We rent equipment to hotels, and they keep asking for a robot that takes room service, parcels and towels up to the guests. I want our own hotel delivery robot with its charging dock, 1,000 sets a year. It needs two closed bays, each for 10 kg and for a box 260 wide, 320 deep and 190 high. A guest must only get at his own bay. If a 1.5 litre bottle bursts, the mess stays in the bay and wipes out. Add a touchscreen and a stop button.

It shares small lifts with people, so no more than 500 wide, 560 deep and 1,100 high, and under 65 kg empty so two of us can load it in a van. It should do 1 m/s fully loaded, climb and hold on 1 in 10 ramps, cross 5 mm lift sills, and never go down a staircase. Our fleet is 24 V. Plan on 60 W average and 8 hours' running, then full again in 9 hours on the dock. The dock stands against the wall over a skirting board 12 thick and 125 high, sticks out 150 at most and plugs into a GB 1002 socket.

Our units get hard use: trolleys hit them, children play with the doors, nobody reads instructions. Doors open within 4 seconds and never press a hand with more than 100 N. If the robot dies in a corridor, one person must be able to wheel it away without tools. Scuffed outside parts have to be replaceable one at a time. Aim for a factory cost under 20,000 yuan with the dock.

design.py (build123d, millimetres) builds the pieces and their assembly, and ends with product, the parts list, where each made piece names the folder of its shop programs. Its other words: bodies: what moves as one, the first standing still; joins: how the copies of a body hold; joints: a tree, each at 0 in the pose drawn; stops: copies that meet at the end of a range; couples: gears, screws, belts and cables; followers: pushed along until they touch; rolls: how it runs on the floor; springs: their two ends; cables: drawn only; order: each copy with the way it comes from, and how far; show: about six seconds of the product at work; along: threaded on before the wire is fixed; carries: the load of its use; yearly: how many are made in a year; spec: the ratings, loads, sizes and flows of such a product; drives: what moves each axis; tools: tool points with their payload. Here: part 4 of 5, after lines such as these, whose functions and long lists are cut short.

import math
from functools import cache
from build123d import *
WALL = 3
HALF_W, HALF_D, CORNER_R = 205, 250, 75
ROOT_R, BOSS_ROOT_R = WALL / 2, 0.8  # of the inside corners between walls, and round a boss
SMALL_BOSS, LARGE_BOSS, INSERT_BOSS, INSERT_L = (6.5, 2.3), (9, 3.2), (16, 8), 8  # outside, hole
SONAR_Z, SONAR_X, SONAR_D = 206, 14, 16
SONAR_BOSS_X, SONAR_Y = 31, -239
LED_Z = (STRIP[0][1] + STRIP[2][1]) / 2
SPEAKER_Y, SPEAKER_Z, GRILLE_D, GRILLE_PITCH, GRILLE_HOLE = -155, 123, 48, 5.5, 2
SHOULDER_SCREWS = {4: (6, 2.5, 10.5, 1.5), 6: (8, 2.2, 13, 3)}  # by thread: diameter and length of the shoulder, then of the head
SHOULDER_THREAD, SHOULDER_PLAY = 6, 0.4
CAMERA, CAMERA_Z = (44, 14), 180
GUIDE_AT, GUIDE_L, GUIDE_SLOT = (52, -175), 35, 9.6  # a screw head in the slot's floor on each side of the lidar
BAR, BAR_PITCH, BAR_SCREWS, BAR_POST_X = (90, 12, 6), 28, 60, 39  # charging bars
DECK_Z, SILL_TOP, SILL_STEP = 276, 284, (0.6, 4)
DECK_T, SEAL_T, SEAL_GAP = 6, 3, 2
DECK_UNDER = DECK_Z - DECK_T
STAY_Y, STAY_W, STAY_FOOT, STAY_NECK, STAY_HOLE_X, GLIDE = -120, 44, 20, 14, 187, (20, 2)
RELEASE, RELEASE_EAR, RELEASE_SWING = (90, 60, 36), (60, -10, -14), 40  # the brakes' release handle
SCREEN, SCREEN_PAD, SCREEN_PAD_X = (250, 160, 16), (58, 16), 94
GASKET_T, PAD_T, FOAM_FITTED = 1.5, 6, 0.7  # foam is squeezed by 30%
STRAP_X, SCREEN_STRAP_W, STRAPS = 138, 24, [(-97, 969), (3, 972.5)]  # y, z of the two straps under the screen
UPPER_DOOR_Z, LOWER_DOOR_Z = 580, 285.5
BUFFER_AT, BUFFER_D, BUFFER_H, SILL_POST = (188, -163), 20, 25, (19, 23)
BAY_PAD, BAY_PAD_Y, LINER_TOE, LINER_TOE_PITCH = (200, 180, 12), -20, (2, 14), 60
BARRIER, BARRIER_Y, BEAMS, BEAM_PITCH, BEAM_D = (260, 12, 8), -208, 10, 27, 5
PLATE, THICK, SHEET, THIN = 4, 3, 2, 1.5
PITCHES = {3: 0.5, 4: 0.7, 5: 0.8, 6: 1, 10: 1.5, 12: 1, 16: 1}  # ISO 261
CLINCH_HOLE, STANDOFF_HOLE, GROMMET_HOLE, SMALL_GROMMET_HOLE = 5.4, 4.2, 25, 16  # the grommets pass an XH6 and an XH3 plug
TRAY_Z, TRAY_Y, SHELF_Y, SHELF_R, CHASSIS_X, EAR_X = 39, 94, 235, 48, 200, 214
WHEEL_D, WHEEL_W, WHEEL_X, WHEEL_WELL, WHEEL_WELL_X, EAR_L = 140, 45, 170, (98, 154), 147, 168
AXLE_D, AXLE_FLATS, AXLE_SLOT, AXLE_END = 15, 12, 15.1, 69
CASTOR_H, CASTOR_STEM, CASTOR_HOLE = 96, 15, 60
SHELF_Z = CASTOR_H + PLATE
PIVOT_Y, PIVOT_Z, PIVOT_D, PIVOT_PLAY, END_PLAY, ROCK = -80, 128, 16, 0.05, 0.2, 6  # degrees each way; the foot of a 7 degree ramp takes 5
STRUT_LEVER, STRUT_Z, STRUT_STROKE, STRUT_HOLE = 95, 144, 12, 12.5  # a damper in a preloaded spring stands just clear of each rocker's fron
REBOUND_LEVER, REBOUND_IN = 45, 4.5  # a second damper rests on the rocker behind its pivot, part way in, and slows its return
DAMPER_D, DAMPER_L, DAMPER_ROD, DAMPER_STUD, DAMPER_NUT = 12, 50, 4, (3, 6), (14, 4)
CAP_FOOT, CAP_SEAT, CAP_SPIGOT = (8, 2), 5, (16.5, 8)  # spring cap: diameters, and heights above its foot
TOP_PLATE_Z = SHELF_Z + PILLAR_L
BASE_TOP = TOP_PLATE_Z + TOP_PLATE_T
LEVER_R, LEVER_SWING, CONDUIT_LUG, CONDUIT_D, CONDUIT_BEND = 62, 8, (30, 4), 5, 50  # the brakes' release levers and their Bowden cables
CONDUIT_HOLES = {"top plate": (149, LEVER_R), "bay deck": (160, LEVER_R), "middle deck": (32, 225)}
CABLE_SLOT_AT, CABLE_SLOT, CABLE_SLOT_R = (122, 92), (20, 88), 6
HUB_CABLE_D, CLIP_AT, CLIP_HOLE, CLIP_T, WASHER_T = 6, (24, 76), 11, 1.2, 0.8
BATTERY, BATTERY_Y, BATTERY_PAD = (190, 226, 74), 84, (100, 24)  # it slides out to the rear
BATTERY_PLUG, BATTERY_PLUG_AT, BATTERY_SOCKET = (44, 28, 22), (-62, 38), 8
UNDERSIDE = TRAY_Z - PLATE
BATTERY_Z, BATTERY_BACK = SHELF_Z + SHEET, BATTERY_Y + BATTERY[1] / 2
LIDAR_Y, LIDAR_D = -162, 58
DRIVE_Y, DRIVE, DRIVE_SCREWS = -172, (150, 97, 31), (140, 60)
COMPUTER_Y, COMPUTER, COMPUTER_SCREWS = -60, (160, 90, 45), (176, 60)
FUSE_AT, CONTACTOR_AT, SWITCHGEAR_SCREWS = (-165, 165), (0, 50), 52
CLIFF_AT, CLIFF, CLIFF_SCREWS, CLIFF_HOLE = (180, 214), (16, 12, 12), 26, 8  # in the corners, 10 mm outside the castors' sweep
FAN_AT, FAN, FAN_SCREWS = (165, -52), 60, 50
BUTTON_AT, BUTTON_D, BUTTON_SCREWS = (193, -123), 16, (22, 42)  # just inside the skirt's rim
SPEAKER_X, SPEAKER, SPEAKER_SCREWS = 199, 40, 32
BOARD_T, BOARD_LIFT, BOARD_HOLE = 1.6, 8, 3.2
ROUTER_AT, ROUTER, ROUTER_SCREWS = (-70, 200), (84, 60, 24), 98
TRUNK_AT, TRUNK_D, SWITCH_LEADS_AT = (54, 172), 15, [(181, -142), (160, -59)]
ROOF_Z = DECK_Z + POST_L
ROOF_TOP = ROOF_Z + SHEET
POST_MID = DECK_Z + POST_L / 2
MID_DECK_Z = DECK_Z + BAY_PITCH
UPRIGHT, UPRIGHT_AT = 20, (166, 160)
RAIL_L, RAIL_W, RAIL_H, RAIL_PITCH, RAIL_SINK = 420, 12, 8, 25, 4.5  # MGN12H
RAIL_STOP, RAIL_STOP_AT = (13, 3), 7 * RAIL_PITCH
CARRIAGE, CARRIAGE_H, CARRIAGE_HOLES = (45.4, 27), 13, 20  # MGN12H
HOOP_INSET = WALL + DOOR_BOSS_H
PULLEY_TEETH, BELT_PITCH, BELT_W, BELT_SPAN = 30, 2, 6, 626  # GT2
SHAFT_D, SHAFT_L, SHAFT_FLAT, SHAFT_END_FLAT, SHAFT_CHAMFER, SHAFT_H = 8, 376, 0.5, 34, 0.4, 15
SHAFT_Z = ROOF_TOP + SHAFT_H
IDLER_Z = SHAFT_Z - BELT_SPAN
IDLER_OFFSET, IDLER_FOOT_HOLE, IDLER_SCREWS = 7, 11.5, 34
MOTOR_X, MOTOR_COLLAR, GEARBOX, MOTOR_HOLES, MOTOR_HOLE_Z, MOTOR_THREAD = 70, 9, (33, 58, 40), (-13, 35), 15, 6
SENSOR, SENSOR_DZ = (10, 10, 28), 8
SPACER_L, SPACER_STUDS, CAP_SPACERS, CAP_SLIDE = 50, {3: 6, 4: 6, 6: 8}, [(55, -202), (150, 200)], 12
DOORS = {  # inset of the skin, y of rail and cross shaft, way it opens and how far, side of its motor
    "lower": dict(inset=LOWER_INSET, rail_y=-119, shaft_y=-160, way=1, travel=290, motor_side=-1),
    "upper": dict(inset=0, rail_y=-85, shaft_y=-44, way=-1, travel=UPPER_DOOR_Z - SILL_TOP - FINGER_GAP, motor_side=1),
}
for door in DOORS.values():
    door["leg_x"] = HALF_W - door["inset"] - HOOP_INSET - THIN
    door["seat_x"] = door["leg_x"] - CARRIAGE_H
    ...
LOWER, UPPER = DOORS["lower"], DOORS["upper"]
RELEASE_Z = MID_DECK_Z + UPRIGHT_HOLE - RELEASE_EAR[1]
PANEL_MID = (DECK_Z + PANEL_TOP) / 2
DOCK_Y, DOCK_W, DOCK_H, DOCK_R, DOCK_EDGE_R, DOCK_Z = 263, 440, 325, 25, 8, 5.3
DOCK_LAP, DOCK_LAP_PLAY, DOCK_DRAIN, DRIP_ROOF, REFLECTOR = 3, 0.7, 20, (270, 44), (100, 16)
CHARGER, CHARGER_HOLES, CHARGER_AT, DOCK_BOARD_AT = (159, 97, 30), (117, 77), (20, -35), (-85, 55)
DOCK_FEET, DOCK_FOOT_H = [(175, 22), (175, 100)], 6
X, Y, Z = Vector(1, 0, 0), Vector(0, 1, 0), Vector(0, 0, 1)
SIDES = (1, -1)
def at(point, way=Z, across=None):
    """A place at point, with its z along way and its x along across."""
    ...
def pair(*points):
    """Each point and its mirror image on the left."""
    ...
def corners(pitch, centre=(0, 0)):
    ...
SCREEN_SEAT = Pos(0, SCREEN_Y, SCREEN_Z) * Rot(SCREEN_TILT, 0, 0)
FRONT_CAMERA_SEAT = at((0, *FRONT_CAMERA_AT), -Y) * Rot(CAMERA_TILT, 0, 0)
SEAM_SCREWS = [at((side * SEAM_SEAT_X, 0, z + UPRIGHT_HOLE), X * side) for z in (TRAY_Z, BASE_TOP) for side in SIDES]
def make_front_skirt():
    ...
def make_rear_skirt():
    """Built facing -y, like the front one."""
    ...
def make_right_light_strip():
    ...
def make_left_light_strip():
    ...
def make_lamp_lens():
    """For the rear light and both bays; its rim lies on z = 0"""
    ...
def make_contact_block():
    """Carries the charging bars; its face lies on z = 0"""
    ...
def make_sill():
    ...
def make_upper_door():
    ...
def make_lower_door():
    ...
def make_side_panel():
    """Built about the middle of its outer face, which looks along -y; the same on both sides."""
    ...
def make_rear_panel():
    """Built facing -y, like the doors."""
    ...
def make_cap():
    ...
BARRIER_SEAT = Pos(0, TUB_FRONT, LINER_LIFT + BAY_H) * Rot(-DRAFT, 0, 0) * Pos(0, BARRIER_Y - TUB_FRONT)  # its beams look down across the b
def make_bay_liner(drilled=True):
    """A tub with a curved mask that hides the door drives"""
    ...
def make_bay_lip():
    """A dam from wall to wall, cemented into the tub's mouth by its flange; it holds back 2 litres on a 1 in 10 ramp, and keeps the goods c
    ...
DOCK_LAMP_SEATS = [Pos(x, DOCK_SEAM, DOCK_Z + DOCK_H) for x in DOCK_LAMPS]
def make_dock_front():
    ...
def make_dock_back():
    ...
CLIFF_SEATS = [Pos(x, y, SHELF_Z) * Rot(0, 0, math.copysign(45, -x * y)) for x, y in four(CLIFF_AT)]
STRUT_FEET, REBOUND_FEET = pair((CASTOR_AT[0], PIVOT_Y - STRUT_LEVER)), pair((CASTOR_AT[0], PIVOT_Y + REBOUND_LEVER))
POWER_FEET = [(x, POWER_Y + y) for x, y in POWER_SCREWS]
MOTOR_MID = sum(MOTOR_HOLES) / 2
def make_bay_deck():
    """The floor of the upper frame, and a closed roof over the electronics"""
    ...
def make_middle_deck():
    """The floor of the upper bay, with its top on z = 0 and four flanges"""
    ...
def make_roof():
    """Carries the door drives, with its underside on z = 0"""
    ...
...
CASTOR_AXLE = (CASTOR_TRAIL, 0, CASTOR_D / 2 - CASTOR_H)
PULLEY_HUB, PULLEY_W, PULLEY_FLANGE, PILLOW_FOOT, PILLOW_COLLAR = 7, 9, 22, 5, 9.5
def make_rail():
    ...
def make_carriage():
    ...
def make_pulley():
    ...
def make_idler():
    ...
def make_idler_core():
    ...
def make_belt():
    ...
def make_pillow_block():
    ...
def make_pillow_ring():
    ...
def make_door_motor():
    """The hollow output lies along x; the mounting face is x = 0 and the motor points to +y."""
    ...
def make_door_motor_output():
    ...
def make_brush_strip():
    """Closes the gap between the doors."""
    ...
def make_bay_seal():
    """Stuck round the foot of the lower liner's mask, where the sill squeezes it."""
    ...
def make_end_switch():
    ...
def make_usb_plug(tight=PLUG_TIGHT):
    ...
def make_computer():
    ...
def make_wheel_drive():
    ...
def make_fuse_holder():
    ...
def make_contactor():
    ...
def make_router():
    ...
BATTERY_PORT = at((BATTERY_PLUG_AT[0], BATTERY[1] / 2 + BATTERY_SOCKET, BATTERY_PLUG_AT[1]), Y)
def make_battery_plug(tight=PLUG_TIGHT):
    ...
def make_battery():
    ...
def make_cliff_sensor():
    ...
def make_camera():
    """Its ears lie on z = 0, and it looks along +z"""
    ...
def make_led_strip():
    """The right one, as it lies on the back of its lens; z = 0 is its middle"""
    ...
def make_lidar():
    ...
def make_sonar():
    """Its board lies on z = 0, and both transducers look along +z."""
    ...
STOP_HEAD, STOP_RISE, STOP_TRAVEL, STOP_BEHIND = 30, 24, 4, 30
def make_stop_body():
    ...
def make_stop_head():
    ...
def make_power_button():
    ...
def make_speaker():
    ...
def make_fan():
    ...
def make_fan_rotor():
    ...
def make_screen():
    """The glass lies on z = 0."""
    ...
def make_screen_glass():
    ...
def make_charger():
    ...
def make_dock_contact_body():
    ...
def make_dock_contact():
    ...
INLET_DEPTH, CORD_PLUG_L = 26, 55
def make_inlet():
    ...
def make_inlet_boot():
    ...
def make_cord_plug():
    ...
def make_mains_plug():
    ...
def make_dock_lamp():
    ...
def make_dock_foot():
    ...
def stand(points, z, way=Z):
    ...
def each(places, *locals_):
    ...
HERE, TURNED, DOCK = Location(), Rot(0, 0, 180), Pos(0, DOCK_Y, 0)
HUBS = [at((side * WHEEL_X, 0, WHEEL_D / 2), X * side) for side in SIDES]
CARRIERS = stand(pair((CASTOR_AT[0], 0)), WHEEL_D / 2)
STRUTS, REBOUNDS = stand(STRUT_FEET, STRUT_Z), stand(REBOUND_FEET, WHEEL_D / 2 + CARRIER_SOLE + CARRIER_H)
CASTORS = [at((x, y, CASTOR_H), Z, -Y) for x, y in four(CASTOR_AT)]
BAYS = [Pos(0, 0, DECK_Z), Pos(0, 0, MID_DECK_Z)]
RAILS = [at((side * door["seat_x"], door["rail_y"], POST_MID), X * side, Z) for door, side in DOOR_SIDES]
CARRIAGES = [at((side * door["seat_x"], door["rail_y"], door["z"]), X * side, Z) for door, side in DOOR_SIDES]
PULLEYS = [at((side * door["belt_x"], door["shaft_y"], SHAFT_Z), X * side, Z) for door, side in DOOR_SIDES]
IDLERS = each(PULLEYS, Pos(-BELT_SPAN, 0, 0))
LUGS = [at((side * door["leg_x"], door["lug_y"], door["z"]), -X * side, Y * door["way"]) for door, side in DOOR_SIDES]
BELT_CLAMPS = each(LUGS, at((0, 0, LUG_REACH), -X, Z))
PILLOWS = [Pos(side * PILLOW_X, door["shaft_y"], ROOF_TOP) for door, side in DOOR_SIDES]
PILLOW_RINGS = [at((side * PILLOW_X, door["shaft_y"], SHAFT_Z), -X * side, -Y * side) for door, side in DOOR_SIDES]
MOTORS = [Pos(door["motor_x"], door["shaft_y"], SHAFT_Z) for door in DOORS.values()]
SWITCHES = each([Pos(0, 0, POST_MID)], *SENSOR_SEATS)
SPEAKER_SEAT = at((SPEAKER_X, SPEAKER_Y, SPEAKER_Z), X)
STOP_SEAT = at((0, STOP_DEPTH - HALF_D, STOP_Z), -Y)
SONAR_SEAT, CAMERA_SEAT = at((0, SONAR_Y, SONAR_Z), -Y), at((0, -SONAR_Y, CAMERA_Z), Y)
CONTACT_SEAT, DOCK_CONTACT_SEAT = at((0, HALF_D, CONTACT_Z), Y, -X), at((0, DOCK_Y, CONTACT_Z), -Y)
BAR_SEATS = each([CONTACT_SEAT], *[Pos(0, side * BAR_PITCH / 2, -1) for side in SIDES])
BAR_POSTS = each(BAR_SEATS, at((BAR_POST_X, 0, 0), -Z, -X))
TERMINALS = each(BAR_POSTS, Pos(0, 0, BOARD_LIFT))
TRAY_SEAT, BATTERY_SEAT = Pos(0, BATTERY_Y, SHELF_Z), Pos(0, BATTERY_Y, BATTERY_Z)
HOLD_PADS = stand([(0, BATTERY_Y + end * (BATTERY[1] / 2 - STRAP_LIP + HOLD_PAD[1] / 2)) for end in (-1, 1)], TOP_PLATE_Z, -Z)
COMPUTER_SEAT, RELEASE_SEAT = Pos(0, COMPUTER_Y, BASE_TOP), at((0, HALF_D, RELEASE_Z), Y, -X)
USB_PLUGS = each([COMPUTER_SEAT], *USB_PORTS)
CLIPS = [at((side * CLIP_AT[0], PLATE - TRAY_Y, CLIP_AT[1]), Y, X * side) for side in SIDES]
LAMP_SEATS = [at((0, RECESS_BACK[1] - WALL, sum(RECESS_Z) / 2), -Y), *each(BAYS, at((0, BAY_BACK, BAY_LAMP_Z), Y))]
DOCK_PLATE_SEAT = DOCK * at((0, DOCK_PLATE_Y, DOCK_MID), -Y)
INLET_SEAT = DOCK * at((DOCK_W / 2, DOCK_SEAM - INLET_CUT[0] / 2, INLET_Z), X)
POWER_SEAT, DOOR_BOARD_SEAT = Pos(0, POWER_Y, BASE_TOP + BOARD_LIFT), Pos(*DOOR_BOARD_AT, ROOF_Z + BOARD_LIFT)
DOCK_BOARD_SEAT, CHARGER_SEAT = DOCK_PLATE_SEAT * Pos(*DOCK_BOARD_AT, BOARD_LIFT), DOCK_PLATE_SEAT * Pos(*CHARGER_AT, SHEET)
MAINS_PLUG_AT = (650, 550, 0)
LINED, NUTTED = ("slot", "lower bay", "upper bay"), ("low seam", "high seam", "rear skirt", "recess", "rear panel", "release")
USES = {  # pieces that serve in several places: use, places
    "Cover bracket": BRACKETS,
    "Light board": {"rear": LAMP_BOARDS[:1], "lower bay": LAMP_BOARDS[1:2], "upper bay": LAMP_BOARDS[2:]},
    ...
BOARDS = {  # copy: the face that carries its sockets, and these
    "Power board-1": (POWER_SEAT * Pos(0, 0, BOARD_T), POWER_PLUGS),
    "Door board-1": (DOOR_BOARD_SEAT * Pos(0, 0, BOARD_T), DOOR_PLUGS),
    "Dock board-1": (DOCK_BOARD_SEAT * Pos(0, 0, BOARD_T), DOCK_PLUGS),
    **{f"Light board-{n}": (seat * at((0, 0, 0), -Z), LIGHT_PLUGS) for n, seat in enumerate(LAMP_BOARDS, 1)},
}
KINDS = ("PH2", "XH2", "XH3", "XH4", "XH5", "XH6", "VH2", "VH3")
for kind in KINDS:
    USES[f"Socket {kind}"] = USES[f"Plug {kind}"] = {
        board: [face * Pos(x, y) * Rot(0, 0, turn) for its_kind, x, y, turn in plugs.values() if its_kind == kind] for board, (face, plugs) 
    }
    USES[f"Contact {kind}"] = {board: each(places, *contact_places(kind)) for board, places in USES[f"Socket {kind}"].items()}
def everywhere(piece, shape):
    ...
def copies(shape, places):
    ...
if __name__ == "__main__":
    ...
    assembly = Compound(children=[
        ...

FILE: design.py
        *copies(make_hub_brake(), HUBS),  # Hub brake
        *copies(make_hub_brake_lever(), HUBS),  # Hub brake lever
        *copies(ring(BRAKE_D - 4, BRAKE_D / 2, BRAKE_DISC), each(HUBS, at((0, 0, -WHEEL_W / 2), -Z))),  # Hub brake disc
        *copies(make_tyre(), HUBS),  # Tyre
        TRAY_SEAT * make_battery_tray(),  # Battery tray-1
        BATTERY_SEAT * at((0, TRAY_STOP_Y, BATTERY[2] / 2), Y) * make_battery_pad(),  # Battery pad-1
        *copies(make_hold_down_pad(), HOLD_PADS),  # Hold down pad
        BATTERY_SEAT * make_battery(),  # Battery-1
        BATTERY_SEAT * BATTERY_PORT * make_battery_plug(),  # Battery plug-1
        Pos(0, BATTERY_BACK, SHELF_Z) * make_battery_strap(),  # Battery strap-1
        *copies(make_cliff_sensor(), CLIFF_SEATS),  # Cliff sensor
        Pos(0, DRIVE_Y, SHELF_Z) * make_wheel_drive(),  # Wheel drive-1
        Pos(*FUSE_AT, SHELF_Z) * make_fuse_holder(),  # Fuse holder-1
        Pos(*CONTACTOR_AT, TRAY_Z) * make_contactor(),  # Contactor-1
        at((BUTTON_AT[0], -TRAY_Y, UNDERSIDE), Z, -Y) * make_button_bracket(),  # Button bracket-1
        at((*BUTTON_AT, UNDERSIDE), -Z) * make_power_button(),  # Power button-1
        Pos(*BUTTON_AT, UNDERSIDE + SHEET) * hexagon(19, 3, BUTTON_D),  # Power button nut-1
        *copies(make_slot_grommet(), stand(pair(CABLE_SLOT_AT), BASE_TOP)),  # Slot grommet
        *copies(make_p_clip(), CLIPS),  # Cable clip
        Pos(0, LIDAR_Y, BASE_TOP) * make_lidar(),  # Lidar-1
        *copies(make_spacer(4, 7, GUIDE_L), stand(pair(GUIDE_AT), BASE_TOP)),  # Guide spacer
        COMPUTER_SEAT * make_computer(),  # Computer-1
        *copies(make_usb_plug(), USB_PLUGS),  # USB plug
        POWER_SEAT * make_power_board(),  # Power board-1
        *copies(make_spacer(3, 5.5, BOARD_LIFT), stand(POWER_FEET, BASE_TOP) + BAR_POSTS),  # Board spacer
        Pos(*FAN_AT, BASE_TOP) * make_fan(),  # Fan-1
        Pos(*FAN_AT, BASE_TOP) * make_fan_rotor(),  # Fan rotor-1
        at((SPEAKER_X, SPEAKER_Y, TOP_PLATE_Z), -Z, -X) * make_speaker_bracket(),  # Speaker bracket-1
        SPEAKER_SEAT * make_speaker(),  # Speaker-1
        Pos(0, 0, DECK_UNDER) * make_bay_deck(),  # Bay deck-1
        HERE * make_camera_bracket(),  # Camera bracket-1
        FRONT_CAMERA_SEAT * make_camera(),  # Front camera-1
        Pos(0, 0, MID_DECK_Z) * make_middle_deck(),  # Middle deck-1
        Pos(0, 0, ROOF_Z) * make_roof(),  # Roof-1
        *copies(make_door_post(), [Pos(0, 0, POST_MID) * Rot(0, turn, 0) for turn in (0, 180)]),  # Door post
        *copies(make_rear_upright(), stand(pair(UPRIGHT_AT), POST_MID)),  # Rear upright
        Pos(*TRUNK_AT, DECK_Z) * make_grommet(GROMMET_HOLE, DECK_T),  # Deck grommet-1
        *copies(make_grommet(GROMMET_HOLE, SHEET), [Pos(*TRUNK_AT, z) for z in (MID_DECK_Z, ROOF_TOP)]),  # Grommet
        *copies(make_grommet(SMALL_GROMMET_HOLE, SHEET), stand(SWITCH_LEADS_AT, ROOF_TOP) + stand(pair(CONDUIT_HOLES["middle deck"]), MID_DECK_Z)),  # Small grommet
        *copies(make_grommet(SMALL_GROMMET_HOLE, DECK_T), stand(pair(CONDUIT_HOLES["top plate"]), BASE_TOP) + stand(pair(CONDUIT_HOLES["bay deck"]), DECK_Z)),  # Conduit grommet
        RELEASE_SEAT * make_release_case(),  # Release handle-1
        RELEASE_SEAT * make_release_paddle(),  # Release paddle-1
        Pos(*TRUNK_AT, ROOF_TOP + 2) * make_cable_tie(),  # Cable tie-1
        *copies(make_rail(), RAILS),  # Rail
        *copies(make_carriage(), CARRIAGES),  # Carriage
        *copies(make_rail_stop(), each(RAILS, *stand(pair((RAIL_STOP_AT, 0)), RAIL_H))),  # Rail stop
        *copies(make_end_switch(), SWITCHES),  # End switch
        *copies(make_screw("ISO4762", 3, 12), each(SWITCHES, Pos(0, 0, SENSOR[0] - 3.2))),  # Screw M3x12
        *copies(make_door_motor(), MOTORS),  # Door motor
        *copies(make_door_motor_output(), MOTORS),  # Door motor output
        *copies(make_motor_bracket(), each(MOTORS, at((0, MOTOR_MID, -SHAFT_H), Z, -X))),  # Motor bracket
        *copies(make_cross_shaft(), [at((0, door["shaft_y"], SHAFT_Z), X * door["motor_side"], Z) for door in DOORS.values()]),  # Cross shaft
        *copies(make_pillow_block(), PILLOWS),  # Pillow block
        *copies(make_pillow_ring(), PILLOW_RINGS),  # Pillow ring
        *copies(make_set_screw(3), each(PILLOW_RINGS, at((0, SHAFT_D / 2 + 3, PILLOW_COLLAR), Y))),  # Small set screw
        *copies(make_pulley(), PULLEYS),  # Pulley
        *copies(make_belt(), IDLERS),  # Belt
        *copies(make_idler(), IDLERS),  # Idler
        *copies(make_idler_core(), IDLERS),  # Idler core
        *copies(make_idler_bracket(), each(IDLERS, at((DECK_Z - IDLER_Z, 0, -IDLER_OFFSET), X, Z))),  # Idler bracket
        *copies(make_screw("ISO7380", 4, 16), each(IDLERS, Pos(0, 0, IDLER_OFFSET - SHEET))),  # Screw M4x16
        *copies(make_flange_nut(4, 7, 4.6, 10), each(IDLERS, at((0, 0, -IDLER_OFFSET), -Z))),  # Idler nut
        *copies(make_belt_lug(), LUGS),  # Belt lug
        *copies(make_belt_clamp(), BELT_CLAMPS),  # Belt clamp
        Pos(0, 0, LOWER["z"]) * make_lower_hoop(),  # Lower hoop-1
        Pos(0, 0, UPPER["z"]) * make_upper_hoop(),  # Upper hoop-1
        *copies(flat_piece((GLIDE[0], GLIDE[0]), GLIDE[1], 4), [at((side * (HALF_W - HOOP_INSET), STAY_Y, UPPER["z"]), X * side) for side in SIDES]),  # Glide
        HERE * make_lower_door(),  # Lower door-1
        HERE * make_upper_door(),  # Upper door-1
        Pos(0, 0, UPPER_DOOR_Z + WALL + ROOT_R) * make_brush_strip(),  # Brush strip-1
        *everywhere("Door buffer", make_buffer(BUFFER_D, BUFFER_H, 4)),  # Door buffer
        *copies(make_spacer(4, 7, SPACER_L), stand(pair(BUFFER_AT), ROOF_Z - SPACER_L)),  # Long spacer
        *copies(make_spacer(6, 10, SPACER_L), stand(pair(*CAP_SPACERS), ROOF_TOP + SPACER_L, -Z)),  # Cap spacer
        *copies(make_shoulder_screw(6), stand(pair(CAP_SPACERS[0]), ROOF_TOP - SHOULDER_SCREWS[6][1], -Z)),  # Keyhole screw
        DOOR_BOARD_SEAT * make_door_board(),  # Door board-1
        Pos(*ROUTER_AT, ROOF_TOP) * make_router(),  # Router-1
        *copies(make_bay_pad(), each(BAYS, Pos(0, BAY_PAD_Y, 0))),  # Bay pad
        *copies(make_bay_liner(), BAYS),  # Bay liner
        *copies(make_bay_lip(), BAYS),  # Bay lip
        BAYS[0] * make_bay_seal(),  # Bay seal-1
        *copies(flat_piece(BARRIER[:2], BARRIER[2], 2), each(BAYS, BARRIER_SEAT)),  # Light barrier
        *copies(make_lamp_lens(), LAMP_SEATS),  # Lamp lens
        *everywhere("Light board", make_light_board()),  # Light board
        HERE * make_sill(),  # Sill-1
        *copies(make_side_panel(), [at((side * HALF_W, 0, PANEL_MID), Z * side, Y) for side in SIDES]),  # Side panel
        *copies(make_panel_stay(), [at((side * (HALF_W - WALL), STAY_Y, DECK_Z), Z, X * side) for side in SIDES]),  # Panel stay
        TURNED * make_rear_panel(),  # Rear panel-1
        HERE * make_cap(),  # Cap-1
        *copies(make_insert(), stand(pair(*CAP_SPACERS), ROOF_TOP + SPACER_L, -Z)),  # Insert
        SCREEN_SEAT * Pos(0, 0, -GASKET_T) * make_screen_gasket(),  # Screen gasket-1

        SCREEN_SEAT * Pos(0, 0, -FOAM_FITTED * GASKET_T) * make_screen(),  # Screen-1
        SCREEN_SEAT * Pos(0, 0, -FOAM_FITTED * GASKET_T) * make_screen_glass(),  # Screen glass-1
        *copies(make_screen_pad(), [Pos(point) for y, z in STRAPS for point in pair((SCREEN_PAD_X, y, z))]),  # Screen pad
        *copies(make_screen_strap(), [Pos(0, y, z - THICK) for y, z in STRAPS]),  # Screen strap
        HERE * make_front_skirt(),  # Front skirt-1
        TURNED * make_rear_skirt(),  # Rear skirt-1
        HERE * make_right_light_strip(),  # Right light strip-1
        HERE * make_left_light_strip(),  # Left light strip-1
        *copies(make_led_strip(), [Pos(0, 0, LED_Z) * Rot(0, turn, 0) for turn in (0, 180)]),  # LED strip
        *copies(make_shoulder_screw(4), SEAM_SCREWS),  # Seam screw
        CAMERA_SEAT * make_camera(),  # Rear camera-1
        SONAR_SEAT * make_sonar(),  # Sonar-1
        *copies(ring(SONAR_D + 0.2, SONAR_D - 6, HALF_D + SONAR_Y), each([SONAR_SEAT], *stand(pair((SONAR_X, 0)), 0))),  # Sonar sleeve
        STOP_SEAT * make_stop_body(),  # Stop button-1
        STOP_SEAT * make_stop_head(),  # Stop button head-1
        STOP_SEAT * at((0, 0, -WALL), -Z) * hexagon(19, 4, 16),  # Stop button nut-1
        CONTACT_SEAT * make_contact_block(),  # Contact block-1
        *copies(make_charging_bar(), BAR_SEATS),  # Charging bar
        *copies(make_ring_terminal(), TERMINALS),  # Ring terminal
        DOCK * make_dock_front(),  # Dock front-1
        DOCK * make_dock_back(),  # Dock back-1
        DOCK_PLATE_SEAT * make_dock_plate(),  # Dock plate-1
        DOCK_BOARD_SEAT * make_dock_board(),  # Dock board-1
        CHARGER_SEAT * make_charger(),  # Charger-1
        DOCK_CONTACT_SEAT * make_dock_contact_body(),  # Dock contact body-1
        *copies(make_dock_contact(), each([DOCK_CONTACT_SEAT], *[Pos(0, side * BAR_PITCH / 2, 0) for side in SIDES])),  # Dock contact
        DOCK * DOCK_LAMP_SEATS[0] * make_dock_lamp(),  # Dock lamp-1
        DOCK * DOCK_LAMP_SEATS[1] * make_dock_lamp(),  # Supply lamp-1
        at((0, DOCK_Y, CAMERA_Z), -Y) * flat_piece(REFLECTOR, 0.5, 2),  # Dock reflector-1
        *copies(make_dock_foot(), each([DOCK], *stand(pair(*DOCK_FEET), DOCK_FOOT_H))),  # Dock foot
        INLET_SEAT * make_inlet(),  # Inlet-1
        INLET_SEAT * make_inlet_boot(),  # Inlet boot-1
        INLET_SEAT * make_cord_plug(),  # Cord plug-1
        Pos(MAINS_PLUG_AT) * Rot(0, 0, 60) * make_mains_plug(),  # Mains plug-1
        *everywhere("Socket PH2", make_socket("PH2")),  # Socket PH2
        *everywhere("Contact PH2", make_contact("PH2")),  # Contact PH2
        *everywhere("Plug PH2", make_plug("PH2")),  # Plug PH2
        *everywhere("Socket XH2", make_socket("XH2")),  # Socket XH2
        *everywhere("Contact XH2", make_contact("XH2")),  # Contact XH2
        *everywhere("Plug XH2", make_plug("XH2")),  # Plug XH2
        *everywhere("Socket XH3", make_socket("XH3")),  # Socket XH3
        *everywhere("Contact XH3", make_contact("XH3")),  # Contact XH3
        *everywhere("Plug XH3", make_plug("XH3")),  # Plug XH3
        *everywhere("Socket XH4", make_socket("XH4")),  # Socket XH4
        *everywhere("Contact XH4", make_contact("XH4")),  # Contact XH4
        *everywhere("Plug XH4", make_plug("XH4")),  # Plug XH4
        *everywhere("Socket XH5", make_socket("XH5")),  # Socket XH5
        *everywhere("Contact XH5", make_contact("XH5")),  # Contact XH5
        *everywhere("Plug XH5", make_plug("XH5")),  # Plug XH5
        *everywhere("Socket XH6", make_socket("XH6")),  # Socket XH6
        *everywhere("Contact XH6", make_contact("XH6")),  # Contact XH6
        *everywhere("Plug XH6", make_plug("XH6")),  # Plug XH6
        *everywhere("Socket VH2", make_socket("VH2")),  # Socket VH2
        *everywhere("Contact VH2", make_contact("VH2")),  # Contact VH2
        *everywhere("Plug VH2", make_plug("VH2")),  # Plug VH2
        *everywhere("Socket VH3", make_socket("VH3")),  # Socket VH3
        *everywhere("Contact VH3", make_contact("VH3")),  # Contact VH3
        *everywhere("Plug VH3", make_plug("VH3")),  # Plug VH3
        *everywhere("Cover bracket", make_cover_bracket()),  # Cover bracket
        *everywhere("Clinch nut", make_clinch_nut()),  # Clinch nut
        *everywhere("Clinch standoff", ring(STANDOFF_HOLE, 3, BOARD_LIFT)),  # Clinch standoff
        *everywhere("Washer", ring(9, 4.3, WASHER_T)),  # Washer
        *everywhere("Set screw", make_set_screw(4)),  # Set screw
        *everywhere("Screw M3x5", make_screw("ISO7380", 3, 5)),  # Screw M3x5
        *everywhere("Screw M3x6", make_screw("ISO7380", 3, 6)),  # Screw M3x6
        *everywhere("Screw M3x8", make_screw("ISO4762", 3, 8)),  # Screw M3x8
        *everywhere("Screw M4x6", make_screw("ISO7380", 4, 6)),  # Screw M4x6
        *everywhere("Screw M4x8", make_screw("ISO7380", 4, 8)),  # Screw M4x8
        *everywhere("Screw M4x10", make_screw("ISO7380", 4, 10)),  # Screw M4x10
        *everywhere("Screw M4x20", make_screw("ISO7380", 4, 20)),  # Screw M4x20
        *everywhere("Screw M5x16", make_screw("ISO7380", 5, 16)),  # Screw M5x16
        *everywhere("Screw M6x12", make_screw("ISO7380", 6, 12)),  # Screw M6x12
        *everywhere("Screw M6x16", make_screw("ISO7380", 6, 16)),  # Screw M6x16
        *everywhere("Small tapping screw", make_screw("TAPPING", 2.9, 8)),  # Small tapping screw
        *everywhere("Large tapping screw", make_screw("TAPPING", 4, 12)),  # Large tapping screw
    ])


# ---------------------------------------------------------------- the product


def named(piece, *numbers):
    return [f"{piece}-{n}" for n in numbers]


def first(piece, count):
    return named(piece, *range(1, count + 1))


def used(piece, *uses):
    """The copies of a piece in those uses, each with its place."""
    listed = [(use, place) for use, places in USES[piece].items() for place in places]
    return {f"{piece}-{n}": place for n, (use, place) in enumerate(listed, 1) if use in uses}


def connectors(half, *boards):
    return [name for kind in KINDS for name in used(f"{half} {kind}", *boards)]


def xyz(vector):
    return [round(v, 3) + 0.0 for v in vector]


def thread(d, start, end, male=False):
    return {"male": male, "d": d, "pitch": PITCHES[d], "from": list(start), "to": list(end)}


def spacer_threads(d, length):
    return thread(d, (0, 0, -1.5 * PITCHES[d]), (0, 0, -SPACER_STUDS[d]), male=True), thread(d, (0, 0, length), (0, 0, length - 2 * d))


def shoulder_thread(d):
    grip = SHOULDER_SCREWS[d][1]
    return thread(d, (0, 0, -grip), (0, 0, -grip - SHOULDER_THREAD), male=True)


def made(material, finish, *pieces):
    return {piece: {"folder": piece.lower().replace(" ", "_"), "material": material, "finish": finish} for piece in pieces}


def bought(name, material, finish, grams, *threads, **more):
    return {"bought": name, "material": material, "finish": finish, "grams": grams, **({"threads": list(threads)} if threads else {}), **more}


WHITE = "#eeefeb plastic"
HUB_MOTOR = "hub servo motor 5.5 inch, 24 V 150 W, 5 N m, peak 10 N m, with N35H magnets, Hall sensors, 1024-line encoder and spring-applied brake 6 N m, 24 V 8 W, with release lever"
DAMPER = f"miniature hydraulic damper M12 x 1, stroke {STRUT_STROKE}, 100 N at 40 mm/s, self-returning, rod end M3, with two nuts"
HANDLE = "flush paddle handle with return spring, 90 x 60, for two Bowden cables, 9 mm pull"
CASTOR = "twin-wheel apparatus castor 75, 96 high, ball swivel, M10 x 15, 75 kg"
RAIL = "profile rail and carriage miniature 12, long, 420 long, 3.72 kN"
DOOR_MOTOR = "worm gear motor 24 V 100 rpm, 0.65 N m, 58 x 40, hollow shaft 8 mm, with Hall encoder"
PILLOW = "pillow block KP08, shaft 8"
IDLER = "idler pulley GT2, 30 teeth, 6 mm belt, on ball bearings, bore 4"
STOP = "emergency stop switch for a 16 mm hole, flat 30 mm head, twist release, 2 NC, 5 A"
BUTTON = "latching push switch 16 mm, 36 V 5 A"
COOLING_FAN = "axial fan 60 x 60 x 15, 12 V 1.6 W, 28 m3/h"
TOUCHSCREEN = "Android touchscreen display 10.1 inch, 1280 x 800, 12 V 10 W"
SONAR = "ultrasonic range sensor 40 kHz, 5 V, with rubber sleeves"
HEADER = "JST {}{} shrouded header, {} ways"
DOCK_CONTACTS = "sprung charging contact unit, two poles, 30 V 20 A, with presence switch"

PIECES = {
    **made("PC-ABS", WHITE, "Front skirt", "Rear skirt"),
    **made("ABS", WHITE, "Sill", "Upper door", "Side panel", "Rear panel", "Cap"),
    **made("ABS", "#e4686e plastic", "Lower door"),
    **made("ABS", "light grey plastic", "Bay liner", "Bay lip"),
    **made("ABS V0", WHITE, "Dock front", "Dock back"),
    **made("ABS V0", "black plastic", "Contact block"),
    **made("PC", "#ffffff plastic", "Right light strip", "Left light strip", "Lamp lens"),
    **made("structural steel S355", "black paint", "Chassis"),
    **made("structural steel S355", "zinc steel", "Axle clamp"),
    **made("aluminium 5052-H32", "aluminium", "Top plate", "Bay deck", "Middle deck", "Roof"),
    **made("galvanised steel DX51D", "zinc steel", "Cover bracket", "Speaker bracket", "Button bracket", "Motor bracket", "Idler bracket", "Belt lug", "Panel stay"),
    **made("galvanised steel DX51D", "zinc steel", "Screen strap", "Dock plate", "Battery tray", "Battery strap", "Upper hoop", "Lower hoop", "Camera bracket"),
    **made("aluminium 6063-T6", "aluminium", "Door post", "Rear upright"),
    **made("aluminium 6061-T6", "aluminium", "Wheel carrier", "Pivot block"),
    **made("free-cutting steel 11SMnPb30", "zinc steel", "Pillar"),
    **made("stainless steel 303", "stainless steel", "Pivot axle", "Cross shaft"),
    **made("spring steel", "steel", "Strut spring"),
    **made("acetal (POM)", "black plastic", "Spring cap"),
    **made("zinc", "zinc alloy", "Belt clamp"),
    **made("brass C360", "nickel", "Charging bar"),
    **made("foam", "black foam", "Battery pad", "Hold down pad", "Bay pad", "Screen pad", "Screen gasket"),
    **made("FR4", "green plastic", "Power board", "Door board", "Light board", "Dock board"),
    "Hub stator": bought(HUB_MOTOR, "electrical steel M400-50A", "steel", 900),
    "Hub winding": bought(HUB_MOTOR, "copper", "copper", 420),
    "Hub encoder": bought(HUB_MOTOR, "FR4", "green plastic", 10),
    "Hub bearing": bought(HUB_MOTOR, "bearing steel", "steel", 30),
    "Hub rotor": bought(HUB_MOTOR, "steel", "black paint", 950),
    "Hub magnets": bought(HUB_MOTOR, "neodymium", "nickel", 160),
    "Hub cover": bought(HUB_MOTOR, "aluminium", "black paint", 110),
    "Hub brake": bought(HUB_MOTOR, "steel", "zinc steel", 530),
    "Hub brake lever": bought(HUB_MOTOR, "steel", "zinc steel", 38),
    "Hub brake disc": bought(HUB_MOTOR, "steel", "steel", 70),
    "Tyre": bought(HUB_MOTOR, "rubber", "black rubber", 260),
    "Castor stem": bought(CASTOR, "zinc steel", "zinc steel", 60, thread(10, (0, 0, 0), (0, 0, CASTOR_STEM), male=True)),
    "Castor fork": bought(CASTOR, "pa6", "light grey plastic", 70),
    "Castor wheels": bought(CASTOR, "pa6", "grey plastic", 80),
    "Castor tread": bought(CASTOR, "polyurethane", "#3a3835 plastic", 30),
    "Bush": bought("flanged plain bush 16 x 18 x 12, flange 24, plastic", "filled pa6 with solid lubricant", "dark grey plastic", 1.2),
    "Pivot washer": bought("large washer M6, 6.6 x 22 x 2, DIN 440", "steel", "zinc steel", 5.4),
    "Rocker buffer": bought("polyurethane buffer 25 x 30, 70 Shore D, one tapped hole M6", "rubber PU", "black rubber", 26, thread(6, (0, 0, 0), (0, 0, 8))),
    "Damper": bought(DAMPER, "steel", "blackened steel", 28, thread(DAMPER_D, (0, 0, DAMPER_Z), (0, 0, DAMPER_Z + DAMPER_L), male=True)),
    "Damper rod": bought(DAMPER, "steel", "ground steel", 4, thread(DAMPER_STUD[0], (0, 0, CAP_SPIGOT[1]), (0, 0, CAP_SPIGOT[1] - DAMPER_STUD[1]), male=True)),
    "Damper nut": bought(DAMPER, "steel", "zinc steel", 2, thread(DAMPER_D, (0, 0, 0), (0, 0, DAMPER_NUT[1]))),
    "Release handle": bought(HANDLE, "pa6", "light grey plastic", 70),
    "Release paddle": bought(HANDLE, "pa6", "red plastic", 12),
    "Battery": bought("LiFePO4 battery pack 25.6 V 20 Ah, with protection board, thermistor, fuel gauge on CAN and shrouded socket", "abs", "blue plastic", 5000),
    "Battery plug": bought("keyed battery connector, 2 poles of 50 A and 4 signal pins", "pa6", "black plastic", 45),
    "Wheel drive": bought("two-channel servo driver for hub wheels, 24 V, 15 A a channel, 30 A peak, CAN", "aluminium", "black paint", 450),
    "Fuse holder": bought("two-way fuse holder with blade fuses 32 V, 30 A and 10 A", "pa6", "black plastic", 50),
    "Contactor": bought("DC contactor 50 A, coil 24 V", "pa6", "grey plastic", 140),
    "Power button": bought(BUTTON, "stainless steel", "stainless steel", 16, thread(16, (0, 0, -14), (0, 0, 0), male=True)),
    "Power button nut": bought(BUTTON, "brass", "nickel", 3, thread(16, (0, 0, 0), (0, 0, 3))),
    "Lidar": bought("2D lidar sensor, 25 m, USB, 3 W", "pc", "black plastic", 180),
    "Cliff sensor": bought("time-of-flight range sensor, 3 degree beam, 5 V, window output that is on from 70 to 130 mm only", "abs", "black plastic", 6),
    "Front camera": bought("time-of-flight depth camera module, 62 x 45 degrees, 4 m, 45 frames a second, USB, 1 W", "pc", "black plastic", 14),
    "USB plug": bought("USB type A plug, moulded on its lead", "pvc", "black plastic", 6),
    "Rear camera": bought("time-of-flight depth camera module, 100 x 75 degrees, 4 m, USB, 1 W", "pc", "black plastic", 14),
    "Light barrier": bought("self-adhesive infrared proximity sensor strip, 10 beams, set to 230 mm, 12 V, NPN, 260 x 12 x 8", "pc", "black plastic", 32),
    "LED strip": bought("flexible diffused LED strip 16 x 8, white, 12 V 12 W a metre, 125 long, with two-core lead", "polyurethane", "white plastic", 18),
    "Computer": bought("fanless computer 12 V 20 W, with CAN, USB, 3 W speaker amplifier and inertial sensor", "aluminium", "dark grey paint", 900),
    "Router": bought("4G and Wi-Fi router 12 V 3 W", "aluminium", "black paint", 170),
    "Fan": bought(COOLING_FAN, "pbt", "black plastic", 24),
    "Fan rotor": bought(COOLING_FAN, "pbt", "dark grey plastic", 17),
    "Speaker": bought("full-range loudspeaker 40 x 40 x 18, 4 ohm, 3 W", "zinc steel", "black paint", 40),
    "Screen": bought(TOUCHSCREEN, "abs", "black plastic", 560),
    "Screen glass": bought(TOUCHSCREEN, "glass", "#5560c8 paint", 70),
    "Sonar": bought(SONAR, "aluminium", "dark grey paint", 14),
    "Sonar sleeve": bought(SONAR, "rubber", "black rubber", 1.5),
    "Stop button": bought(STOP, "pa6", "light grey plastic", 10, thread(16, (0, 0, -12), (0, 0, -0.5), male=True)),
    "Stop button head": bought(STOP, "pa6", "red plastic", 6),
    "Stop button nut": bought(STOP, "pa6", "grey plastic", 1.5, thread(16, (0, 0, 0), (0, 0, 4))),
    "Ring terminal": bought("ring terminal M3, 1.5 mm2", "copper", "tin", 1),
    "Rail": bought(RAIL, "bearing steel", "ground steel", 273),
    "Carriage": bought(RAIL, "bearing steel", "ground steel", 54, *[thread(3, (x, y, CARRIAGE_H), (x, y, CARRIAGE_H - 4.5)) for x, y in corners((CARRIAGE_HOLES, CARRIAGE_HOLES))]),
    "Rail stop": bought("push-in rubber bumper 13 x 3, for a 6 mm hole", "rubber", "black rubber", 0.6),
    "Glide": bought("self-adhesive glide pad 20 x 20 x 2, nylon", "pa6", "white plastic", 0.8),
    "End switch": bought("inductive proximity sensor 10 x 10 x 28, 12 V, NPN, 5 mm", "pbt", "orange plastic", 12),
    "Door motor": bought(DOOR_MOTOR, "zinc alloy", "zinc alloy", 390, *[thread(4, (0, y, side * MOTOR_HOLE_Z), (MOTOR_THREAD, y, side * MOTOR_HOLE_Z)) for y in MOTOR_HOLES for side in SIDES]),
    "Door motor output": bought(DOOR_MOTOR, "steel", "steel", 45, thread(4, (GEARBOX[0] + MOTOR_COLLAR / 2, 0, 8), (GEARBOX[0] + MOTOR_COLLAR / 2, 0, 3.5))),
    "Pillow block": bought(PILLOW, "zinc alloy", "zinc alloy", 32),
    "Pillow ring": bought(PILLOW, "bearing steel", "steel", 9, thread(3, (0, 6, PILLOW_COLLAR), (0, 4, PILLOW_COLLAR))),
    "Pulley": bought("GT2 timing pulley with one set screw, 30 teeth, 6 mm belt, bore 8", "aluminium 6061", "aluminium", 8.4, thread(4, (8, 0, -(PULLEY_W + PULLEY_HUB) / 2), (3.5, 0, -(PULLEY_W + PULLEY_HUB) / 2))),
    "Idler": bought(IDLER, "aluminium 6061", "aluminium", 6),
    "Idler core": bought(IDLER, "bearing steel", "steel", 4),
    "Belt": bought("timing belt round-tooth 2 mm, 6 wide, endless, 1312 long, 656 teeth", "rubber", "black rubber", 10, flexible=True),
    "Brush strip": bought("self-adhesive brush strip 7 x 11.5, nylon bristles in a PVC carrier, by the metre", "pvc", "dark grey plastic", 9),
    "Bay seal": bought("self-adhesive closed-cell EPDM sponge strip 8 x 3, by the metre", "foam", "black foam", 2),
    "Door buffer": bought("rubber buffer 20 x 25, one tapped hole M4", "rubber", "black rubber", 14, thread(4, (0, 0, 0), (0, 0, 8))),
    "Long spacer": bought("male-female hexagon standoff M4 x 50 + 6, 7 across flats, brass", "brass", "nickel", 17, *spacer_threads(4, SPACER_L)),
    "Guide spacer": bought("male-female hexagon standoff M4 x 35 + 6, 7 across flats, brass", "brass", "nickel", 12, *spacer_threads(4, GUIDE_L)),
    "Cap spacer": bought("male-female hexagon standoff M6 x 50 + 8, 10 across flats, steel", "steel", "zinc steel", 33, *spacer_threads(6, SPACER_L)),
    "Board spacer": bought("male-female hexagon standoff M3 x 8 + 6, 5.5 across flats, brass", "brass", "brass", 1.78, *spacer_threads(3, BOARD_LIFT)),
    "Grommet": bought("rubber grommet for a 25 mm hole, 25 x 19, 2 mm panel", "rubber", "black rubber", 2, flexible=True),
    "Deck grommet": bought("rubber grommet for a 25 mm hole, 25 x 19, 6 mm panel", "rubber", "black rubber", 2.9, flexible=True),
    "Small grommet": bought("rubber grommet for a 16 mm hole, 16 x 12, 2 mm panel", "rubber", "black rubber", 1, flexible=True),
    "Conduit grommet": bought("rubber grommet for a 16 mm hole, 16 x 12, 6 mm panel", "rubber", "black rubber", 1.4, flexible=True),
    "Slot grommet": bought("rubber edge grommet strip for a 6 mm panel, by the metre", "rubber", "black rubber", 3, flexible=True),
    "Cable clip": bought("nylon P-clip 6 mm, 10 wide, M4, black", "pa6", "black plastic", 0.65, flexible=True),
    "Cable tie": bought("cable tie 3.6 x 140, nylon, 180 N", "pa66", "white plastic", 0.71, flexible=True),
    **{f"Socket {kind}": bought(HEADER.format(*kind), "pa6", "white plastic", 0.5) for kind in KINDS},
    **{f"Contact {kind}": bought(HEADER.format(*kind), "brass", "tin", 0.2) for kind in KINDS},
    **{f"Plug {kind}": bought(f"JST {kind[:2]} keyed crimp housing, {kind[2]} ways", "pa6", "white plastic", 0.6) for kind in KINDS},
    "Charger": bought("enclosed battery charger, 100-240 V in, 29.2 V 5 A out, fused, 159 x 97 x 30", "aluminium", "aluminium", 480, *[thread(3, (x, y, 0), (x, y, 4)) for x, y in corners(CHARGER_HOLES)]),
    "Dock contact body": bought(DOCK_CONTACTS, "pa6", "black plastic", 90),
    "Dock contact": bought(DOCK_CONTACTS, "brass", "nickel", 25),
    "Dock lamp": bought("pilot lamp 8 mm, green LED, 24 to 30 V", "pc", "#5fe08a plastic", 3),
    "Supply lamp": bought("pilot lamp 8 mm, white LED, 24 to 30 V", "pc", "#ffffff plastic", 3),
    "Dock reflector": bought("self-adhesive retroreflective tape 16 wide, by the metre", "pvc", "light grey plastic", 1),
    "Inlet boot": bought("insulating boot for an IEC C14 inlet", "rubber", "black rubber", 5),
    "Inlet": bought("IEC 60320 C14 mains inlet, 10 A, with snaps on its long sides, 3 mm panel", "pa6", "black plastic", 11),
    "Cord plug": bought("IEC C13 connector of the mains cord, 10 A", "pvc", "black plastic", 30),
    "Mains plug": bought("three-pin mains plug GB 1002, 10 A", "pvc", "black plastic", 40),
    "Dock foot": {"bought": "FOOT 16x6"},
    "Castor nut": bought("serrated flange nut M10, class 8, zinc plated, DIN 6923", "steel", "zinc steel", 11, thread(10, (0, 0, 0), (0, 0, 10))),
    "Idler nut": bought("serrated flange nut M4, class 8, zinc plated", "steel", "zinc steel", 1.46, thread(4, (0, 0, 0), (0, 0, 4.6))),
    "Washer": {"bought": "ISO7089 M4"},
    "Clinch nut": {"bought": "CLINCH M4"},
    "Clinch standoff": {"bought": "STANDOFF M3x8"},
    "Insert": bought("heat-set insert M6, 8 long, knurl 8.7, for a hole of 8", "brass", "brass", 1.8, thread(6, (0, 0, 0), (0, 0, -INSERT_L))),
    "Seam screw": bought("low-head shoulder screw M4 x 6, shoulder 6 x 2.5, head 10.5", "steel", "blackened steel", 2, shoulder_thread(4)),
    "Keyhole screw": bought("low-head shoulder screw M6 x 6, shoulder 8 x 2.2, head 13", "steel", "zinc steel", 5, shoulder_thread(6)),
    "Large set screw": {"bought": "ISO4026 M6x6"},
    "Small set screw": {"bought": "ISO4026 M3x3"},
    "Set screw": {"bought": "ISO4026 M4x4"},
    **{f"Screw {size}": {"bought": f"ISO4762 {size}"} for size in ("M3x8", "M3x12", "M6x20")},
    **{f"Screw {size}": {"bought": f"ISO7380 {size}"} for size in ("M3x5", "M3x6", "M4x6", "M4x10", "M4x16", "M4x20", "M5x16", "M6x12", "M6x16")},
    "Screw M4x8": {"bought": "ISO7380 M4x8", "finish": "blackened steel"},
    "Small tapping screw": {"bought": "TAPPING 2.9x8"},
    "Large tapping screw": {"bought": "TAPPING 4x12"},
}

BODIES, JOINTS, STOPS, COUPLES, DRIVES, WHEELS, FOLLOWERS, SPRINGS = {"frame": ["Chassis-1"]}, [], [], [], [], [], [], []
CORNERS = ("rear right", "rear left", "front right", "front left")


def joint(name, kind, on, members, place, axis, **more):
    BODIES[name] = members
    JOINTS.append({"name": name, "type": kind, "on": on, "moves": name, "at": xyz(place.position), "axis": xyz(axis), **more})


joint("brake release", "hinge", "frame", ["Release paddle-1"], RELEASE_SEAT * PADDLE_AXIS, -X, range=[0, RELEASE_SWING], holds_by="hand")

for n, hand in ((1, "right"), (2, "left")):
    both, quartet = (2 * n - 1, 2 * n), range(4 * n - 3, 4 * n + 1)
    fixed = [f"{piece}-{n}" for piece in ("Wheel carrier", "Axle clamp", "Hub stator", "Hub winding", "Hub encoder", "Hub brake")] + [f"Castor stem-{n + 2}"]
    turning = [f"{piece}-{n}" for piece in ("Hub rotor", "Hub magnets", "Hub cover", "Hub brake disc", "Tyre")] + named("Hub bearing", *both)
    joint(f"{hand} suspension", "hinge", "frame", fixed + named("Bush", *both) + named("Screw M6x20", *quartet), CARRIERS[n - 1] * CARRIER_BORE, X, range=[-ROCK, ROCK])
    joint(f"{hand} wheel", "hinge", f"{hand} suspension", turning, HUBS[n - 1], X)
    STOPS += [{"joint": f"{hand} suspension", "at": end * ROCK, "between": [f"Wheel carrier-{n}", f"Rocker buffer-{n + 1 - end}"]} for end in SIDES]
    DRIVES.append({"joint": f"{hand} wheel", "by": [f"Hub stator-{n}", f"Hub rotor-{n}"], "rated": 5, "peak": 10, "speed": 984, "brake": True})
    WHEELS.append([f"{hand} wheel", f"Tyre-{n}"])
    joint(f"{hand} brake lever", "hinge", f"{hand} suspension", [f"Hub brake lever-{n}"], HUBS[n - 1] * Pos(0, 0, BRAKE_MID), X, range=[0, LEVER_SWING])
    COUPLES.append({"follows": f"{hand} brake lever", "drive": "brake release", "ratio": LEVER_SWING / RELEASE_SWING, "cable": True})
    joint(f"{hand} strut", "slide", "frame", [f"Damper rod-{n}", f"Spring cap-{n}", f"Strut spring-{n}"], STRUTS[n - 1], Z, range=[0, STRUT_STROKE])
    joint(f"{hand} rebound", "slide", "frame", [f"Damper rod-{n + 2}", f"Spring cap-{n + 2}"], REBOUNDS[n - 1], Z, range=[-REBOUND_IN, STRUT_STROKE - REBOUND_IN])
    FOLLOWERS += [{"joint": f"{hand} {name}", "between": [f"Spring cap-{k}", f"Wheel carrier-{n}"], "toward": -1} for name, k in (("strut", n), ("rebound", n + 2))]
    SPRINGS.append({"copy": f"Strut spring-{n}", "from": [f"{hand} strut", [*STRUT_FEET[n - 1], STRUT_Z + CAP_SEAT]], "to": ["frame", [*STRUT_FEET[n - 1], TOP_PLATE_Z]]})

for n, corner in enumerate(CORNERS, 1):
    end, hand = corner.split()
    joint(f"{corner} swivel", "hinge", f"{hand} suspension" if end == "front" else "frame", [f"Castor fork-{n}"], CASTORS[n - 1], Z)
    joint(f"{corner} castor", "hinge", f"{corner} swivel", [f"Castor wheels-{n}", *named("Castor tread", 2 * n - 1, 2 * n)], CASTORS[n - 1] * Pos(CASTOR_AXLE), X)
    WHEELS.append([f"{corner} castor", *named("Castor tread", 2 * n - 1, 2 * n)])

for n, (name, door) in enumerate(DOORS.items(), 1):
    both, hoop_copy = (2 * n - 1, 2 * n), f"{name.title()} hoop-1"
    screws = [*used("Screw M3x5", name), *used("Screw M3x6", name), *used("Small tapping screw", name)]
    leaf = [f"{name.title()} door-1", hoop_copy, *named("Carriage", *both), *named("Belt lug", *both), *named("Belt clamp", *both), *screws]
    shaft = [f"Cross shaft-{n}", f"Door motor output-{n}", *named("Pulley", *both), *named("Pillow ring", *both), *named("Small set screw", *both), *used("Set screw", name)]
    joint(f"{name} door", "slide", "frame", leaf, CARRIAGES[2 * n - 2], Z * door["way"], range=[0, door["travel"]])
    joint(f"{name} shaft", "hinge", "frame", shaft, MOTORS[n - 1], X)
    COUPLES.append({"follows": f"{name} shaft", "drive": f"{name} door", "ratio": 360 / (PULLEY_TEETH * BELT_PITCH), "between": [f"Pulley-{2 * n}", f"Belt clamp-{2 * n}"], "belt": f"Belt-{2 * n}"})
    for k, hand in zip(both, ("right", "left")):
        joint(f"{name} {hand} idler", "hinge", "frame", [f"Idler-{k}"], IDLERS[k - 1], X)
        COUPLES.append({"follows": f"{name} {hand} idler", "drive": f"{name} shaft", "between": [f"Idler-{k}", f"Pulley-{k}"], "belt": f"Belt-{k}"})
    for travel, buffer in zip((0, door["travel"]), named("Door buffer", 1, 3)[:: door["way"]]):
        STOPS.append({"joint": f"{name} door", "at": travel, "between": [hoop_copy, buffer]})
    DRIVES.append({"joint": f"{name} door", "by": [f"Door motor-{n}", f"Door motor output-{n}"], "rated": 50, "peak": 50, "speed": 90, "brake": True})  # no brake, but a self-locking worm

BODIES["upper door"] += ["Brush strip-1", *first("Glide", 2)]
joint("stop button", "slide", "frame", ["Stop button head-1"], STOP_SEAT, Y, range=[0, STOP_TRAVEL])  # it latches, and is twisted to release
joint("fan", "hinge", "frame", ["Fan rotor-1"], Pos(*FAN_AT, BASE_TOP), Z)

JOINS = [
    *[[nut, bracket, "press"] for nut, bracket in zip(used("Clinch nut", *NUTTED), used("Cover bracket", *NUTTED))],
    *[[nut, "Middle deck-1", "press"] for nut in used("Clinch nut", "middle deck")],
    *[[nut, "Roof-1", "press"] for nut in (*used("Clinch nut", "roof"), *used("Clinch standoff", "roof"))],
    *[[standoff, "Dock plate-1", "press"] for standoff in used("Clinch standoff", "dock")],
    *[[insert, "Cap-1", "press"] for insert in first("Insert", 4)],  # knurled, and melted in
    *[[f"Bush-{n + 1}", f"Wheel carrier-{n // 2 + 1}", "press"] for n in range(4)],
    *[[f"Rail stop-{n + 1}", f"Rail-{n // 2 + 1}", "press"] for n in range(8)],
    *[[contact, board, "solder"] for board in BOARDS for contact in connectors("Contact", board)],
    *[[plug, socket, "press"] for plug, socket in zip(connectors("Plug", *BOARDS), connectors("Socket", *BOARDS))],  # each also has its lock or latch
    *[[f"Lamp lens-{n + 1}", f"Bay liner-{n}", "glue"] for n in (1, 2)],  # watertight; the rear one is only clamped by its light board
    *[[f"LED strip-{n}", f"{hand} light strip-1", "glue"] for n, hand in ((1, "Right"), (2, "Left"))],
    *[[f"{piece}-{n}", f"{base}-{n}", "glue"] for piece, base in (("Light barrier", "Bay liner"), ("Panel stay", "Side panel")) for n in (1, 2)],  # acrylic tape
    *[[f"Bay lip-{n}", f"Bay liner-{n}", "glue"] for n in (1, 2)],  # ABS cement, which fills the joint and makes it watertight
    *[[glide, "Upper hoop-1", "glue"] for glide in first("Glide", 2)],
    *[[foot, shell, "glue"] for foot, shell in zip(first("Dock foot", 4), ["Dock front-1"] * 2 + ["Dock back-1"] * 2)],
    *[[f"Screen pad-{n}", f"Screen strap-{(n + 1) // 2}", "glue"] for n in range(1, 5)],
    *[["Screen gasket-1", face, "glue"] for face in ("Cap-1", "Screen-1")],  # adhesive on both sides
    ["Brush strip-1", "Upper door-1", "glue"],
    ["Battery pad-1", "Battery tray-1", "glue"],
    ["Hold down pad-1", "Top plate-1", "glue"],
    ["Hold down pad-2", "Battery strap-1", "glue"],
    ["Bay seal-1", "Bay liner-1", "glue"],
    ["Bay pad-1", "Bay deck-1", "glue"],
    ["Bay pad-2", "Middle deck-1", "glue"],
    ["Cord plug-1", "Inlet-1", "press"],  # its sprung contacts grip the pins
    ["Battery plug-1", "Battery-1", "press"],
    *[[plug, "Computer-1", "press"] for plug in first("USB plug", 2)],
    ["Inlet boot-1", "Inlet-1", "press"],
    ["Dock reflector-1", "Dock front-1", "glue"],
]


# ---------------------------------------------------------------- cables, all hidden but the mains cord

# Only the leads named plus and minus, and the fuse link, are single cores; each other one is drawn as one cable with all its cores
CABLE_BEND = 4  # radius, in diameters


def laid(body, radius, *points):
    """Straight runs through the points, with round corners: each point of the cable with its direction."""
    path = [Vector(point) for point in points]
    ways = [(b - a).normalized() for a, b in zip(path, path[1:])]
    marks = [(path[0], ways[0])]
    for corner, before, after in zip(path[1:], ways, ways[1:]):
        lead = radius * math.tan(math.radians(before.get_angle(after)) / 2)
        marks += [(corner - before * lead, before), (corner + after * lead, after)]
    marks.append((path[-1], ways[-1]))
    runs = list(zip(marks[::2], marks[1::2]))
    kept = [mark for start, end in runs for mark in ((start, end) if (end[0] - start[0]).dot(end[1]) > 2 else (start if start is marks[0] else end,))]
    return [[body, xyz(point), xyz(way)] for point, way in kept]


def cable(d, *points, colour="black", body="frame"):
    return {"d": d, "finish": f"{colour} rubber", "through": laid(body, CABLE_BEND * d, *points)}


def lead(board, name, rise, aside=0):
    """Where a cable leaves its plug, and the corner above it."""
    face, plugs = BOARDS[board]
    kind, x, y, turn = plugs[name]
    return [(face * Pos(x, y) * Rot(0, 0, turn) * Pos(aside, 0, connector(kind)[3] + up)).position for up in (0, rise)]


def down_slot(name, x, z, aside=0):
    """From the power board over its edge and down through the top plate."""
    plug, corner = lead("Power board-1", name, 20, aside)
    return [plug, corner, (x, corner.Y, corner.Z), (x, corner.Y, z)]


def to_light(n):
    return lead(f"Light board-{n}", "supply", 18)[::-1]


def in_trunk(offset, *heights):
    return [(TRUNK_AT[0] + offset[0], TRUNK_AT[1] + offset[1], z) for z in heights]


def from_rocker(hand, d, *points):
    """A cable whose first point rides on a rocker."""
    run = cable(d, *points)
    start, _, *rest = run["through"]
    return run | {"through": [[f"{hand} suspension", *start[1:]], *rest]}


def hub_cable(hand, side):
    """Phases and encoder; a free bow from the axle to a clip on the chassis takes up the rocker's swing."""
    lane, wall, floor = side * CLIP_AT[0], PLATE - TRAY_Y + CLIP_T + HUB_CABLE_D / 2, TRAY_Z + HUB_CABLE_D
    axle = [(side * x, 0, WHEEL_D / 2) for x in (WHEEL_X - AXLE_END, 60)]
    return from_rocker(hand, HUB_CABLE_D, *axle, (lane, -30, floor), (lane, wall, floor), (lane, wall, TERMINAL_Z), (lane, TERMINAL_Y, TERMINAL_Z))


def brake_cable(hand, side):
    return from_rocker(hand, 3, (side * (WHEEL_X + BRAKE_MID - BRAKE_T / 2), 38, 80), (side * 112, 38, 80), (side * 112, 62, 125), *down_slot(f"{hand} brake", side * 122, 150)[::-1])

def release_cable(hand, side):
    """From a brake's lever through its lug to the paddle; it slides in its grommets as the rocker swings, and its level run over the lower bay takes that up."""
    (x, y), lever_x, lane, level = CONDUIT_HOLES["middle deck"], WHEEL_X + BRAKE_MID, 163, 575
    climb = [(lever_x, (WHEEL_D + LEVER_W) / 2), (lever_x, 112), (lane, 300), (lane, level)]
    points = [(side * u, LEVER_R, z) for u, z in climb] + [(side * x, y, z) for z in (level, RELEASE_Z + PADDLE_AT.Y - WALL / 2)]
    through = laid("frame", CONDUIT_BEND, *points)
    for n, body in ((0, f"{hand} brake lever"), (1, f"{hand} suspension"), (2, f"{hand} suspension"), (-1, "brake release")):
        through[n][0] = body
    return {"d": CONDUIT_D, "finish": "black plastic", "through": through}


def cliff_cable(corner, x, y):
    slot, lane = down_slot(f"{corner} cliff", math.copysign(127, x), 170), math.copysign(136, x)
    return cable(3, *slot, (lane, slot[-1][1] + math.copysign(30, y), 170), (lane, math.copysign(195, y), 170), (x, y, 150), (x, y, SHELF_Z + CLIFF[2]), colour="grey")


def along_skirt(name, side, x, z):
    """From the power board over the top plate, and forward along the front skirt's side, with which the lead goes on."""
    plug, corner = lead("Power board-1", name, 20)
    return [plug, corner, (side * 150, corner.Y, corner.Z), (side * x, corner.Y - 15, z), (side * x, -185, z)]


def from_rear_skirt(x, z, reach):
    """Through the top plate's notch, then in a loop that lets the skirt be drawn off 150 mm to unplug it."""
    return [(x, 215, 187.5), (x, 158, 187.5), (x, 158, z), (-60, 134, z), (-reach, 124, z), (-reach, 84, z)]


def barrier_cable(name, bay, offset, z, rise):
    """Round behind the mask, and up to the roof."""
    start = (bay * BARRIER_SEAT * Pos(BARRIER[0] / 2, 0, BARRIER[2] / 2)).position
    (plug, corner), (x, y) = lead("Door board-1", f"{name} barrier", rise), SWITCH_LEADS_AT[0]
    lane = [(164, -190, start.Z), (164, -190, z)] if name == "lower" else [(160, -196, start.Z)]
    return cable(3, start, start + X * 14, *lane, (x - 4, -175, z), (x - 3.4, y + offset, z), (x - 3.4, y + offset, corner.Z), corner, plug, colour="grey")


def switch_cable(name, switch, grommet, lane_x=None):
    """Up along the door post; the lower switch's lead passes the upper switch in a lane of its own."""
    end = max(((switch * Pos(SENSOR_DZ / 2 + side * SENSOR[2] / 2, 0, SENSOR[0] / 2)).position for side in SIDES), key=lambda point: point.Z)
    plug, corner = lead("Door board-1", name, 27)
    x, y = grommet[0], grommet[1] + (-1.7 if lane_x else 1.7)
    lane = [end + Z * 15, (lane_x, end.Y - 1.7, end.Z + 50), (lane_x, end.Y - 1.7, ROOF_Z - 85)] if lane_x else [(end.X, end.Y, ROOF_Z - 85)]
    return cable(3, end, *lane, (x, y, ROOF_Z - 40), (x, y, corner.Z), corner, plug, colour="grey")


def motor_cable(name, motor):
    cap = (motor * Pos(GEARBOX[0] / 2, MOTOR_MID + GEARBOX[1] / 2 + 49, 14)).position
    plug, corner = lead("Door board-1", f"{name} motor", 31)
    return cable(4, cap, (cap.X, cap.Y, corner.Z), corner, plug)


def lamp_cable(name, n, offset, rise, deck):
    (plug, corner), (behind, lamp) = lead("Door board-1", f"{name} lamp", rise), to_light(n)
    return cable(3, plug, corner, *in_trunk(offset, corner.Z, deck - 16), behind + Z * 25, behind, lamp, colour="white")


TERMINAL_Y, TERMINAL_Z = DRIVE_Y + DRIVE[1] / 2 + 2, SHELF_Z + 15  # of the wheel drive
PACK_PLUS, PACK_MINUS, PACK_RETURN, PACK_BUS = [(BATTERY_SEAT * BATTERY_PORT * Pos(-BATTERY_PLUG[0] / 2, y, z)).position for y, z in ((-7, 16), (7, 6), (-7, 6), (7, 16))]
PORT_Y, PORT_Z = COMPUTER_Y + COMPUTER[1] / 2 + 2, BASE_TOP + 26
ROUTER_Y, ROUTER_Z = ROUTER_AT[1] - ROUTER[1] / 2, ROOF_TOP + ROUTER[2] / 2
SCREEN_PORT = (SCREEN_SEAT * Pos(0, SCREEN[1] / 2, -10)).position
BAR_LEADS = [(terminal * Pos(18, 0, 2.5)).position for terminal in TERMINALS]
CHARGER_IN, CHARGER_OUT = [(CHARGER_SEAT * Pos(CHARGER[0] / 2, y, 8)).position for y in (-30, 30)]
INLET_TABS, CORD_START = [(INLET_SEAT * Pos(0, 0, z)).position for z in (-INLET_DEPTH, CORD_PLUG_L)]
CAMERA_PORT = (CAMERA_SEAT * Pos(-8, 0, -BOARD_T)).position
FRONT_CAMERA_LEAD = [(FRONT_CAMERA_SEAT * Pos(0, 0, -BOARD_T - back)).position for back in (32, 0)]
